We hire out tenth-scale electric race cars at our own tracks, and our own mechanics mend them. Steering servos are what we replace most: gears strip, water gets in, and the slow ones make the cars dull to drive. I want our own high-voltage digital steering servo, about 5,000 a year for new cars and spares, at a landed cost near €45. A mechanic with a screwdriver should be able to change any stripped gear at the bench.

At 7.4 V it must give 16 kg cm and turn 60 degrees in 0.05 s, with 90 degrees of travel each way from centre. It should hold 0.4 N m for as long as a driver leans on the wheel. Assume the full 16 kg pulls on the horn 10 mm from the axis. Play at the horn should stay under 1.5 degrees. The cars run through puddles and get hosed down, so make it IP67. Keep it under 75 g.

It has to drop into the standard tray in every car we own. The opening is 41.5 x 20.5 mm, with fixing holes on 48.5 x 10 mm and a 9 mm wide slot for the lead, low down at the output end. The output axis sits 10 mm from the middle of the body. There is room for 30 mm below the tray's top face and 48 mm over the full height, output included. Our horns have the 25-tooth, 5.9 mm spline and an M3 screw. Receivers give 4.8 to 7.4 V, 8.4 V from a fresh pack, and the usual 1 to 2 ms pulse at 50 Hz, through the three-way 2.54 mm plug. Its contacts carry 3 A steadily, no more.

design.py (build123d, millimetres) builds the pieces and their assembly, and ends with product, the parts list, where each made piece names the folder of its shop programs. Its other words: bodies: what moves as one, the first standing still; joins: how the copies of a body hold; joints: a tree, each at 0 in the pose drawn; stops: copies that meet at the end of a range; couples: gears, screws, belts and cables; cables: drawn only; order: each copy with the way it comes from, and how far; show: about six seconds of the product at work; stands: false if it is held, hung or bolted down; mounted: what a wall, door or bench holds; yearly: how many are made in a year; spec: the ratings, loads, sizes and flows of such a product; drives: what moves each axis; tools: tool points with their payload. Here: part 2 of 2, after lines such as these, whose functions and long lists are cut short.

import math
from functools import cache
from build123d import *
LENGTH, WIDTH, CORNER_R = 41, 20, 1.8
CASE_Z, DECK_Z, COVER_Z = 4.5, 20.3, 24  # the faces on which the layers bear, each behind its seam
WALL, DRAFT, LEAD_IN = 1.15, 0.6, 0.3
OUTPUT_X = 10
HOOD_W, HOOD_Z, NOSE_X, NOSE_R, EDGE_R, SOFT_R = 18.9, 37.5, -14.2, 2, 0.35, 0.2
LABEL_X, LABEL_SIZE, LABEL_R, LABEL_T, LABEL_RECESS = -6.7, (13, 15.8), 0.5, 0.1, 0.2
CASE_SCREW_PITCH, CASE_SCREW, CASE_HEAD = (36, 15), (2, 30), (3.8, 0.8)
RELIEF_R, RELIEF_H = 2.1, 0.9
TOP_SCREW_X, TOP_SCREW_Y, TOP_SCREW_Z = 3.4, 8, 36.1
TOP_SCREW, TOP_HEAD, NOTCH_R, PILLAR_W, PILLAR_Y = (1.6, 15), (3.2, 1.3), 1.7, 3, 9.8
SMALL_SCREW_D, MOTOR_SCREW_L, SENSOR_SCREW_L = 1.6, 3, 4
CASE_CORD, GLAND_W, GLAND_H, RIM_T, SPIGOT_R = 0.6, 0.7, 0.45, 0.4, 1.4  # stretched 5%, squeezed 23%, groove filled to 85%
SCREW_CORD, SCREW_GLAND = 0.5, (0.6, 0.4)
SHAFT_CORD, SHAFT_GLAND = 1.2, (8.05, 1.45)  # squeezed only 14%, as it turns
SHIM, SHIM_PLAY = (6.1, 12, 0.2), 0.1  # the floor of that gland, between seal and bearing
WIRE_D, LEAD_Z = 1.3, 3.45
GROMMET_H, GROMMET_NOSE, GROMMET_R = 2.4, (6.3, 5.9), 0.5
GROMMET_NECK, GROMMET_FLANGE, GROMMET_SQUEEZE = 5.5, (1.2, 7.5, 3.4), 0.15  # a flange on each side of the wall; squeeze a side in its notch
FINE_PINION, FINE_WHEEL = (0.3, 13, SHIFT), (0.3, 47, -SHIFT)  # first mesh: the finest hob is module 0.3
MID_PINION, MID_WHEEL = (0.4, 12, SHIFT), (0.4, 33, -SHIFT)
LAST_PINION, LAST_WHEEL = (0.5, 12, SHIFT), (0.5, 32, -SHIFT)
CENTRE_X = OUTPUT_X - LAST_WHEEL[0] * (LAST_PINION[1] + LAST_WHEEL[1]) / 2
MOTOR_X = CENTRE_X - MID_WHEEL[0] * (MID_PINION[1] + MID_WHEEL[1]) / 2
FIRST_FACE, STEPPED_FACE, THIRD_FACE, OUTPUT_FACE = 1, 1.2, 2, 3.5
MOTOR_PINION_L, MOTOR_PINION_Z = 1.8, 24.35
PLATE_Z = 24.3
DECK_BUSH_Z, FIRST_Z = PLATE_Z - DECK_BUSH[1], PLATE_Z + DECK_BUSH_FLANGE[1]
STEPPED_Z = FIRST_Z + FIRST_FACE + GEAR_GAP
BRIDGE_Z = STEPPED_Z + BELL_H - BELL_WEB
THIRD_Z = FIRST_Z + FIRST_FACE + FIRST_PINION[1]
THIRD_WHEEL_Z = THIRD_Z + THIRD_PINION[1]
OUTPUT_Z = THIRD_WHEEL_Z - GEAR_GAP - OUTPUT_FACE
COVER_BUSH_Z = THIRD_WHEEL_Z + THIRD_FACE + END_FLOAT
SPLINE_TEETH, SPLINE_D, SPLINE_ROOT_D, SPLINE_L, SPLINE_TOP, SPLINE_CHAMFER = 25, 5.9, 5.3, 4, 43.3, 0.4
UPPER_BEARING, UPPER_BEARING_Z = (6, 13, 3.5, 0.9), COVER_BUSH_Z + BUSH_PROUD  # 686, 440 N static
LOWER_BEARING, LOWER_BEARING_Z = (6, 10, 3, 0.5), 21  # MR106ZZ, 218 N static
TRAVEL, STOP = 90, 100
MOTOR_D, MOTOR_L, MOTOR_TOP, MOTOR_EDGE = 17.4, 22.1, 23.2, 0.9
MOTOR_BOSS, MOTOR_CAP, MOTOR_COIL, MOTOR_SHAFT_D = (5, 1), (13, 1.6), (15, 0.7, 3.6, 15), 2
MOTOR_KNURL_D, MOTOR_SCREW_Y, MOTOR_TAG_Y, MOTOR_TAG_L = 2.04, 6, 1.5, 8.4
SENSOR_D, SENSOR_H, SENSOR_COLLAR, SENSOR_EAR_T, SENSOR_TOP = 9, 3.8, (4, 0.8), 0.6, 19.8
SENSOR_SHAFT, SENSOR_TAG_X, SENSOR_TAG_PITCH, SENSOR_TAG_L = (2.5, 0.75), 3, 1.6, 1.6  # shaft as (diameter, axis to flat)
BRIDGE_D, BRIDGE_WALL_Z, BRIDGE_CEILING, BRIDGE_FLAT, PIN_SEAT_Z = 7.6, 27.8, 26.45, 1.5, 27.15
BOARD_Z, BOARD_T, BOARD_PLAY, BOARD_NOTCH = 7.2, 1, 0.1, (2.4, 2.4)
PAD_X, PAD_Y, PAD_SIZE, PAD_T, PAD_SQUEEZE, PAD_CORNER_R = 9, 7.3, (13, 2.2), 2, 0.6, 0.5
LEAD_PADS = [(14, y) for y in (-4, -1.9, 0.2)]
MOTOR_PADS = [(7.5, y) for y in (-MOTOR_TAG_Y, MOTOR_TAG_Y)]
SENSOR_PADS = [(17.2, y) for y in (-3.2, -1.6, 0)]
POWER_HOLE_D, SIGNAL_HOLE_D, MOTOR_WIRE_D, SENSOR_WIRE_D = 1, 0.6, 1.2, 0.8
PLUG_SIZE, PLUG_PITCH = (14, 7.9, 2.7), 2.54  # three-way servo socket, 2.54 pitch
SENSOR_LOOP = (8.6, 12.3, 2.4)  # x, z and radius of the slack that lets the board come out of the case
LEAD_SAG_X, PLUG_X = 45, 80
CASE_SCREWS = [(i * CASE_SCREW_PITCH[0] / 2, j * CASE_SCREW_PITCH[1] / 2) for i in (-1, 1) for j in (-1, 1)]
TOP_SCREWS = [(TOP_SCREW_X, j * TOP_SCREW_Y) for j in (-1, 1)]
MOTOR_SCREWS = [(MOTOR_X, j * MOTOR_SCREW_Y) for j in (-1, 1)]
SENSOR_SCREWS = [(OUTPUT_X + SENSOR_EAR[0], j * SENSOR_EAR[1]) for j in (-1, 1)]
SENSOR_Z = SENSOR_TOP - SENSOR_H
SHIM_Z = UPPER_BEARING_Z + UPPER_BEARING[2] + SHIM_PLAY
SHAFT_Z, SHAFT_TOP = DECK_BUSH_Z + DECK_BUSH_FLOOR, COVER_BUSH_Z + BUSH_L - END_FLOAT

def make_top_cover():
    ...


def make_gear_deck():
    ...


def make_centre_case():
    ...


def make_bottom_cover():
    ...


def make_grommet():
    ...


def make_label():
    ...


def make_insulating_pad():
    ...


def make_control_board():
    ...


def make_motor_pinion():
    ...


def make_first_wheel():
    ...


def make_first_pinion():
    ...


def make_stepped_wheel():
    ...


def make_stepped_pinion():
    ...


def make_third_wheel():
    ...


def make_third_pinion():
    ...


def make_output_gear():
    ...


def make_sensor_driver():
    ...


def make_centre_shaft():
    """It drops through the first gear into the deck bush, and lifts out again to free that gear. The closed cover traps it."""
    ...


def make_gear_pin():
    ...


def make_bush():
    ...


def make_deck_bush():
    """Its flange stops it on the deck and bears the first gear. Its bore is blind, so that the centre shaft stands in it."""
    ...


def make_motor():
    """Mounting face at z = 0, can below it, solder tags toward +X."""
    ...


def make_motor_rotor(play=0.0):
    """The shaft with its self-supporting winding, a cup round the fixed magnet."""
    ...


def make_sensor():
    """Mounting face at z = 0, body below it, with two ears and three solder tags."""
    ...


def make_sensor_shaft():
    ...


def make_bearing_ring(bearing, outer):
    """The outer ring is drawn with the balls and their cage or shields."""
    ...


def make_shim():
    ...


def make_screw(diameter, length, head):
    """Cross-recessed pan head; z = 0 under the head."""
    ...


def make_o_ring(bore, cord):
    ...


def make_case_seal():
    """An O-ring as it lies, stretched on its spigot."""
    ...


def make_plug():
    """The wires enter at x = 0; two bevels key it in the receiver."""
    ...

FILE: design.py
# Each gear's turn for one turn of the gear that it drives, and the angles at which their teeth interlock
THIRD_RATIO, STEPPED_RATIO, FINE_RATIO = (-wheel[1] / pinion[1] for pinion, wheel in ((LAST_PINION, LAST_WHEEL), (MID_PINION, MID_WHEEL), (FINE_PINION, FINE_WHEEL)))
THIRD_ANGLE = 180 / LAST_PINION[1]
STEPPED_ANGLE = THIRD_ANGLE * STEPPED_RATIO
FIRST_ANGLE = STEPPED_ANGLE * FINE_RATIO
MOTOR_ANGLE = FIRST_ANGLE * FINE_RATIO

if __name__ == "__main__":
    bush, seal, pad = make_bush(), make_case_seal(), make_insulating_pad()
    case_screw, top_screw = make_screw(*CASE_SCREW, CASE_HEAD), make_screw(*TOP_SCREW, TOP_HEAD)
    motor_screw, sensor_screw = (make_screw(SMALL_SCREW_D, length, TOP_HEAD) for length in (MOTOR_SCREW_L, SENSOR_SCREW_L))
    case_screw_seal, top_screw_seal = make_o_ring(CASE_SCREW[0], SCREW_CORD), make_o_ring(TOP_SCREW[0], SCREW_CORD)
    assembly = Compound(children=[
        Location() * make_gear_deck(),  # Gear deck-1
        Location() * make_top_cover(),  # Top cover-1
        Location() * make_centre_case(),  # Centre case-1
        Location() * make_bottom_cover(),  # Bottom cover-1
        *[Location((0, 0, z)) * seal for z in (CASE_Z + GLAND_H / 2, DECK_Z - GLAND_H / 2, COVER_Z - GLAND_H / 2)],  # Case seal
        Location((MOTOR_X, 0, MOTOR_TOP)) * make_motor(),  # Motor-1
        Location((MOTOR_X, 0, MOTOR_TOP)) * make_motor_rotor(),  # Motor rotor-1
        Location((MOTOR_X, 0, MOTOR_PINION_Z), (0, 0, MOTOR_ANGLE)) * make_motor_pinion(),  # Motor pinion-1
        *[Location((x, y, PLATE_Z)) * motor_screw for x, y in MOTOR_SCREWS],  # Motor screw
        Location((CENTRE_X, 0, FIRST_Z + FIRST_FACE), (180, 0, -FIRST_ANGLE)) * make_first_wheel(),  # First wheel-1
        Location((CENTRE_X, 0, FIRST_Z), (0, 0, FIRST_ANGLE)) * make_first_pinion(),  # First pinion-1
        Location((MOTOR_X, 0, STEPPED_Z), (0, 0, STEPPED_ANGLE)) * make_stepped_wheel(),  # Stepped wheel-1
        Location((MOTOR_X, 0, BRIDGE_Z), (0, 0, STEPPED_ANGLE)) * make_stepped_pinion(),  # Stepped pinion-1
        Location((CENTRE_X, 0, THIRD_WHEEL_Z), (0, 0, THIRD_ANGLE)) * make_third_wheel(),  # Third wheel-1
        Location((CENTRE_X, 0, THIRD_WHEEL_Z + THIRD_FACE), (180, 0, -THIRD_ANGLE)) * make_third_pinion(),  # Third pinion-1
        Location((OUTPUT_X, 0, OUTPUT_Z)) * make_output_gear(),  # Output gear-1
        Location((OUTPUT_X, 0, LOWER_BEARING_Z)) * make_sensor_driver(),  # Sensor driver-1
        Location((OUTPUT_X, 0, SHIM_Z)) * make_shim(),  # Shim-1
        Location((CENTRE_X, 0, SHAFT_Z)) * make_centre_shaft(),  # Centre shaft-1
        Location((MOTOR_X, 0, PIN_SEAT_Z)) * make_gear_pin(),  # Gear pin-1
        Location((CENTRE_X, 0, DECK_BUSH_Z)) * make_deck_bush(),  # Deck bush-1
        *[Location((x, 0, COVER_BUSH_Z)) * bush for x in (CENTRE_X, MOTOR_X)],  # Bush
        Location((OUTPUT_X, 0, LOWER_BEARING_Z)) * make_bearing_ring(LOWER_BEARING, outer=False),  # Bearing inner ring-1
        Location((OUTPUT_X, 0, LOWER_BEARING_Z)) * make_bearing_ring(LOWER_BEARING, outer=True),  # Bearing outer ring-1
        Location((OUTPUT_X, 0, UPPER_BEARING_Z)) * make_bearing_ring(UPPER_BEARING, outer=False),  # Upper bearing inner ring-1
        Location((OUTPUT_X, 0, UPPER_BEARING_Z)) * make_bearing_ring(UPPER_BEARING, outer=True),  # Upper bearing outer ring-1
        Location((OUTPUT_X, 0, SHIM_Z + SHIM[2] + SHAFT_GLAND[1] / 2)) * make_o_ring(UPPER_BEARING[0], SHAFT_CORD),  # Output seal-1
        Location((OUTPUT_X, 0, SENSOR_TOP)) * make_sensor(),  # Potentiometer-1
        Location((OUTPUT_X, 0, SENSOR_TOP)) * make_sensor_shaft(),  # Potentiometer shaft-1
        *[Location((x, y, SENSOR_Z - SENSOR_EAR_T), (180, 0, 0)) * sensor_screw for x, y in SENSOR_SCREWS],  # Potentiometer screw
        Location((OUTPUT_X, 0, BOARD_Z)) * make_control_board(),  # Control board-1
        *[Location((PAD_X, j * PAD_Y, BOARD_Z - PAD_T)) * pad for j in (-1, 1)],  # Insulating pad
        Location((LENGTH / 2, 0, LEAD_Z)) * make_grommet(),  # Grommet-1
        *[Location((x, y, RELIEF_H), (180, 0, 0)) * case_screw for x, y in CASE_SCREWS],  # Case screw
        *[Location((x, y, RELIEF_H + SCREW_GLAND[1] / 2)) * case_screw_seal for x, y in CASE_SCREWS],  # Case screw seal
        *[Location((x, y, TOP_SCREW_Z), (0, 0, 30)) * top_screw for x, y in TOP_SCREWS],  # Top screw
        *[Location((x, y, TOP_SCREW_Z - SCREW_GLAND[1] / 2)) * top_screw_seal for x, y in TOP_SCREWS],  # Top screw seal
        Location((LABEL_X, 0, HOOD_Z - LABEL_RECESS)) * make_label(),  # Label-1
        Location((PLUG_X, 0, 0), (0, 0, 180)) * make_plug(),  # Plug-1
    ])


def made(folder, material, finish):
    return {"folder": folder, "material": material, "finish": finish}


def bought(name, material, finish, **more):
    return {"bought": name, "material": material, "finish": finish, **more}


def thread_forming(diameter, length, pitch):
    return [{"male": True, "d": diameter, "pitch": -pitch, "from": [0, 0, 0], "to": [0, 0, -length]}]


def copies(name, count):
    return [f"{name}-{k + 1}" for k in range(count)]


def put(names, way, travel):
    return {"put": names, "from": way, "travel": travel}


def spindle(name, x, z):
    return {"name": name, "type": "hinge", "on": "case", "moves": name, "at": [x, 0, z], "axis": [0, 0, 1]}


def wire(diameter, colour, *points):
    return {"d": diameter, "finish": f"{colour} plastic", "through": [["case", list(at), list(way)] for at, way in points]}


def lead_wire(k, colour):
    """One core of the lead, from its pad through the grommet to the plug."""
    y = k * WIRE_D
    return wire(WIRE_D, colour,
                ((*LEAD_PADS[k + 1], BOARD_Z), BELOW),
                ((LENGTH / 2 - WALL - GROMMET_FLANGE[0], y, LEAD_Z), REAR),
                ((LENGTH / 2 + GROMMET_NOSE[0], y, LEAD_Z), REAR),
                ((LEAD_SAG_X, y, LEAD_Z), REAR),
                ((PLUG_X, k * PLUG_PITCH, PLUG_SIZE[2] / 2), REAR))


def motor_wire(k, colour):
    (pad_x, y), tag_z = MOTOR_PADS[k], MOTOR_TOP - MOTOR_L + MOTOR_CAP[1] / 2
    return wire(MOTOR_WIRE_D, colour, ((MOTOR_X + MOTOR_TAG_L, y, tag_z), (1, 0, 0.15)), ((pad_x, y, BOARD_Z), ABOVE))


def sensor_wire(k, colour):
    tag = (OUTPUT_X + SENSOR_TAG_X, k * SENSOR_TAG_PITCH, SENSOR_Z - SENSOR_EAR_T - SENSOR_TAG_L / 2)
    (pad_x, y), (x, z, radius) = SENSOR_PADS[k + 1], SENSOR_LOOP
    return wire(SENSOR_WIRE_D, colour, (tag, (-1, -0.5, 0)), ((x, y, z + radius), FRONT), ((x - radius, y, z), BELOW), ((x, y, z - radius), REAR),
                ((OUTPUT_X + SENSOR_TAG_X, y, z - radius + SENSOR_WIRE_D / 2), REAR), ((pad_x, y, BOARD_Z + BOARD_T), (0.5, 0, -1)))


ABOVE, BELOW, FRONT, REAR = (0, 0, 1), (0, 0, -1), (-1, 0, 0), (1, 0, 0)
CASE_GREY, GEAR_STEEL, STAINLESS = "#5c6671 plastic", "case-hardening steel 16MnCr5", "stainless steel 420"
MOTOR_NAME = "coreless DC motor 17.4 x 22.1, 7.4 V, 1.1 ohm, 20000 rpm, 23.5 mNm stall, knurled 2 mm shaft"
SENSOR_NAME = "rotary servo potentiometer 5 kOhm, 9 mm, 220 degrees, flatted shaft"
LOWER_NAME, UPPER_NAME = "ball bearing MR106ZZ 6 x 10 x 3", "ball bearing 686 open 6 x 13 x 3.5"
LOWER_RINGS, UPPER_RINGS = ([f"{bearing} {ring} ring-1" for ring in ("inner", "outer")] for bearing in ("Bearing", "Upper bearing"))
BRIDGE_OVERHANG = 0.8  # the first gear is lowered beside the bridge and slid so far under it

product = {
    "name": "High-voltage digital servo, 16 kg cm",
    "yearly": 5000,
    "pieces": {
        "Top cover": made("top_cover", "PA6-GF30", CASE_GREY),
        "Gear deck": made("gear_deck", "PA6-GF30", CASE_GREY),
        "Centre case": made("centre_case", "aluminium 6063-T6", "#19161b anodised"),
        "Bottom cover": made("bottom_cover", "PA6-GF30", CASE_GREY),
        "Grommet": made("grommet", "silicone", "black rubber"),
        "Label": made("label", "PET", "#e4e2e2 plastic"),
        "Insulating pad": made("insulating_pad", "foam", "black foam"),
        "Control board": made("control_board", "FR4", "green plastic"),
        "Motor pinion": made("motor_pinion", "brass C360", "brass"),
        "First wheel": made("first_wheel", "aluminium 7075-T6", "aluminium"),
        "First pinion": made("first_pinion", GEAR_STEEL, "steel"),
        "Stepped wheel": made("stepped_wheel", GEAR_STEEL, "steel"),  # 330 MPa at the tooth root when stalled: too much for brass
        "Stepped pinion": made("stepped_pinion", GEAR_STEEL, "steel"),
        "Third wheel": made("third_wheel", GEAR_STEEL, "steel"),
        "Third pinion": made("third_pinion", GEAR_STEEL, "steel"),
        "Output gear": made("output_gear", STAINLESS, "#8d8370 stainless steel"),  # its spline and upper journal stand in the wet
        "Sensor driver": made("sensor_driver", "acetal (POM)", "white plastic"),
        "Centre shaft": made("centre_shaft", STAINLESS, "stainless steel"),
        "Gear pin": made("gear_pin", STAINLESS, "stainless steel"),
        "Bush": made("bush", "brass C360", "brass"),
        "Deck bush": made("deck_bush", "brass C360", "brass"),
        "Motor": bought(MOTOR_NAME, "steel", "zinc steel", grams=21.5, threads=[
            {"male": False, "d": SMALL_SCREW_D, "pitch": 0.35, "from": [0, y, 0], "to": [0, y, -MOTOR_SCREW_L]} for _, y in MOTOR_SCREWS]),
        "Motor rotor": bought(MOTOR_NAME, "copper", "copper", grams=3),
        "Potentiometer": bought(SENSOR_NAME, "PBT-GF30", "black plastic", grams=0.7),
        "Potentiometer shaft": bought(SENSOR_NAME, "brass", "brass", grams=0.3),
        "Bearing inner ring": bought(LOWER_NAME, "steel", "steel", grams=0.22),
        "Bearing outer ring": bought(LOWER_NAME, "steel", "steel", grams=0.48),
        "Upper bearing inner ring": bought(UPPER_NAME, "steel", "steel", grams=0.5),
        "Upper bearing outer ring": bought(UPPER_NAME, "steel", "steel", grams=1.4),
        "Shim": bought("shim washer DIN 988 6 x 12 x 0.2", "stainless steel 304", "stainless steel"),
        "Motor screw": {"bought": "ISO7045 M1.6x3"},  # fitted with thread lock, which is not drawn
        "Potentiometer screw": bought("thread-forming pan head screw 1.6 x 4", "steel", "zinc steel", threads=thread_forming(SMALL_SCREW_D, SENSOR_SCREW_L, 0.35)),
        "Top screw": bought("thread-forming pan head screw 1.6 x 15, stainless A2", "stainless steel 304", "blackened steel", threads=thread_forming(*TOP_SCREW, 0.35)),
        "Case screw": bought("thread-forming low pan head screw 2 x 30, stainless A2", "stainless steel 304", "blackened steel", threads=thread_forming(*CASE_SCREW, 0.4)),
        "Case seal": bought("O-ring, 33.5 bore, 0.6 cord, silicone 50 Shore A", "silicone", "black rubber"),
        "Output seal": {"bought": "ORING 6x1.2"},
        "Case screw seal": {"bought": "ORING 2x0.5"},
        "Top screw seal": {"bought": "ORING 1.6x0.5"},
        "Plug": bought("three-way servo plug, 2.54 pitch, keyed", "PA6", "black plastic", grams=0.5),
    },
    "bodies": {
        "case": ["Gear deck-1"],
        "output": ["Output gear-1", "Sensor driver-1", "Bearing inner ring-1", "Upper bearing inner ring-1", "Potentiometer shaft-1"],
        "third gear": ["Third wheel-1", "Third pinion-1"],
        "stepped gear": ["Stepped wheel-1", "Stepped pinion-1"],
        "first gear": ["First wheel-1", "First pinion-1"],
        "rotor": ["Motor rotor-1", "Motor pinion-1"],
    },
    "joins": [
        ["Motor pinion-1", "Motor rotor-1", "press"],
        ["First pinion-1", "First wheel-1", "press"],
        ["Stepped pinion-1", "Stepped wheel-1", "press"],
        ["Third pinion-1", "Third wheel-1", "press"],
        ["Sensor driver-1", "Output gear-1", "press"],
        ["Potentiometer shaft-1", "Sensor driver-1", "press"],
        # light presses in plastic, which only locate; the closed cover traps these on their shoulders
        ["Bearing outer ring-1", "Gear deck-1", "press"],
        ["Upper bearing outer ring-1", "Top cover-1", "press"],
        ["Gear pin-1", "Gear deck-1", "press"],
        ["Deck bush-1", "Gear deck-1", "press"],
        ["Bush-1", "Top cover-1", "press"],
        ["Bush-2", "Top cover-1", "press"],
        ["Label-1", "Top cover-1", "glue"],
        *[[pad, "Control board-1", "glue"] for pad in copies("Insulating pad", 2)],
    ],
    "joints": [
        {**spindle("output", OUTPUT_X, UPPER_BEARING_Z), "range": [-TRAVEL, TRAVEL]},
        spindle("third gear", CENTRE_X, THIRD_Z),
        spindle("stepped gear", MOTOR_X, BRIDGE_Z),
        spindle("first gear", CENTRE_X, FIRST_Z),
        spindle("rotor", MOTOR_X, MOTOR_TOP),
    ],
    "stops": [{"joint": "output", "at": end, "between": ["Output gear-1", "Gear deck-1"]} for end in (-STOP, STOP)],
    "couples": [
        {"follows": "third gear", "drive": "output", "ratio": THIRD_RATIO, "between": ["Third pinion-1", "Output gear-1"]},
        {"follows": "stepped gear", "drive": "third gear", "ratio": STEPPED_RATIO, "between": ["Stepped pinion-1", "Third wheel-1"]},
        {"follows": "first gear", "drive": "stepped gear", "ratio": FINE_RATIO, "between": ["First pinion-1", "Stepped wheel-1"]},
        {"follows": "rotor", "drive": "first gear", "ratio": FINE_RATIO, "between": ["Motor pinion-1", "First wheel-1"]},
    ],
    # Teeth, bores, thrust faces and the output seal are greased (synthetic, with PTFE; friction 0.1), which gives the train 74%
    # Stalled, bridge, shunt and lead leave the motor 6.4 A: 22.3 mN m x 95.9 x 74% = 1.58 N m. Free: 20000 rpm / 95.9, less 4% for friction, = 1200 degrees a second.
    # The lasting torque is an estimate: 1.6 A, or 3 W in the winding, which the aluminium case sheds.
    "drives": [{"joint": "output", "by": ["Motor-1", "Motor rotor-1"], "rated": 0.4, "peak": 1.57, "speed": 1200, "brake": False}],
    # 16 kg on a horn, 10 mm from the axis
    "tools": [{"on": "Output gear-1", "at": [OUTPUT_X + 10, 0, SPLINE_TOP], "payload_kg": 16}],
    # Rails: VBAT, 4.8 to 7.4 V (8.4 at most), 6.4 A at stall, from the receiver by the red and black cores of the lead (22 AWG) to J1;
    #        +4V, 10 mA, from regulator U2, for controller U1 and the potentiometer.
    # Motor: H-bridge Q1 to Q4 (12 A each), by two 22 AWG wires from J2. Potentiometer: ADC of U1, by three wires from J3.
    # Current: U1 reads the bridge's shunt R8 and holds it to 6.7 A on any supply. From that it tracks the winding's heat: a stall gets
    #        full torque for 1 s (39 K in the winding, 3 K in a contact of the plug), then the lasting 1.6 A, about half the plug's 3 A.
    #        U1 lies beside the bridge, and cuts the drive when its own temperature sensor reads 85 C or the wiper is beyond the travel.
    # Command: 1 to 2 ms pulses at 50 Hz on the white core, to U1, whose end points can be programmed within the travel.
    # There is no brake, fuse or stop button: cutting the supply frees the output.
    # Wiring: lead and motor wires are soldered into the loose board, the sensor's wires to the loose sensor. Their other ends are soldered
    #        from below, to the board and to the motor's tags, before the bottom cover goes on. The grommet comes on the lead, bonded to
    #        its cores with silicone (107 mm2, 50 N), and its inner flange takes a pull.
    # The cores are crimped in the plug; solder and contacts are not drawn
    "cables": [
        lead_wire(-1, "black"), lead_wire(0, "#c8304f"), lead_wire(1, "white"),
        motor_wire(0, "red"), motor_wire(1, "black"),
        sensor_wire(-1, "black"), sensor_wire(0, "white"), sensor_wire(1, "red"),
    ],
    "order": [
        {"group": "first gear", "steps": [{"put": ["First wheel-1"]}, put(["First pinion-1"], ABOVE, 4)]},
        {"group": "stepped gear", "steps": [{"put": ["Stepped wheel-1"]}, put(["Stepped pinion-1"], ABOVE, 4)]},
        {"group": "third gear", "steps": [{"put": ["Third pinion-1"]}, put(["Third wheel-1"], ABOVE, 4)]},
        {"group": "motor", "steps": [{"put": ["Motor-1", "Motor rotor-1"]}, put(["Motor pinion-1"], ABOVE, 4)]},
        {"group": "output gear", "steps": [{"put": ["Output gear-1"]}, put(["Sensor driver-1"], BELOW, 5)]},
        {"group": "cover", "steps": [{"put": ["Top cover-1"]}, put(copies("Bush", 2), BELOW, 15), put(["Output seal-1"], BELOW, 17), put(["Shim-1"], BELOW, 16),
                                     put(UPPER_RINGS, BELOW, 16)]},
        {"group": "sleeve", "steps": [{"put": ["Centre case-1"]}, put(["Case seal-1"], BELOW, 3), put(["Case seal-2"], ABOVE, 3)]},
        {"group": "board", "steps": [{"put": ["Control board-1"]}, put(copies("Insulating pad", 2), BELOW, 5)]},
        {"put": ["Gear deck-1"]},
        put(["Deck bush-1", "Gear pin-1"], ABOVE, 9),
        put(LOWER_RINGS, ABOVE, 16),
        put(["@motor"], BELOW, 12),
        put(copies("Motor screw", 2), ABOVE, 17),
        # the first gear and its shaft go in, and come out, with the motor in place
        {"put": ["@first gear"], "path": [[BRIDGE_OVERHANG, 0, 0], [0, 0, 13]]},
        put(["Centre shaft-1"], ABOVE, 20),
        put(["@stepped gear"], ABOVE, 12),
        put(["@output gear"], ABOVE, 16),
        put(["@third gear"], ABOVE, 17),
        put(["Case seal-3"], ABOVE, 22),
        put(["@cover"], ABOVE, 22),
        put(copies("Top screw seal", 2), ABOVE, 9),
        put(copies("Top screw", 2), ABOVE, 25),
        # the driver's bore shows through the deck, so the flat of the sensor's shaft is lined up by sight
        put(["Potentiometer-1", "Potentiometer shaft-1"], BELOW, 25),
        put(copies("Potentiometer screw", 2), BELOW, 20),
        put(["@sleeve"], BELOW, 22),
        put(["@board"], BELOW, 18),
        put(["Grommet-1"], BELOW, 6),
        put(["Bottom cover-1"], BELOW, 10),
        put(copies("Case screw seal", 4), BELOW, 3),
        put(copies("Case screw", 4), BELOW, 33),
        put(["Label-1"], ABOVE, 8),
        put(["Plug-1"], REAR, 10),
    ],
    "show": [
        {"move": {"output": 60}, "seconds": 1},
        {"move": {"output": -60}, "seconds": 1.5},
        {"move": {"output": TRAVEL}, "seconds": 1.5},
        {"move": {"output": -TRAVEL}, "seconds": 1.5},
        {"move": {"output": 0}, "seconds": 1},
    ],
    "stands": False,
    "mounted": ["Top cover-1"],
    "spec": {
        "grams": 62,
        "volts": 7.4,
        "ip": 67,
        "loads": [{"joint": "output", "newton_metres": 1.57}],
        "mates": [["Output gear-1", "M3"]],
    },
}
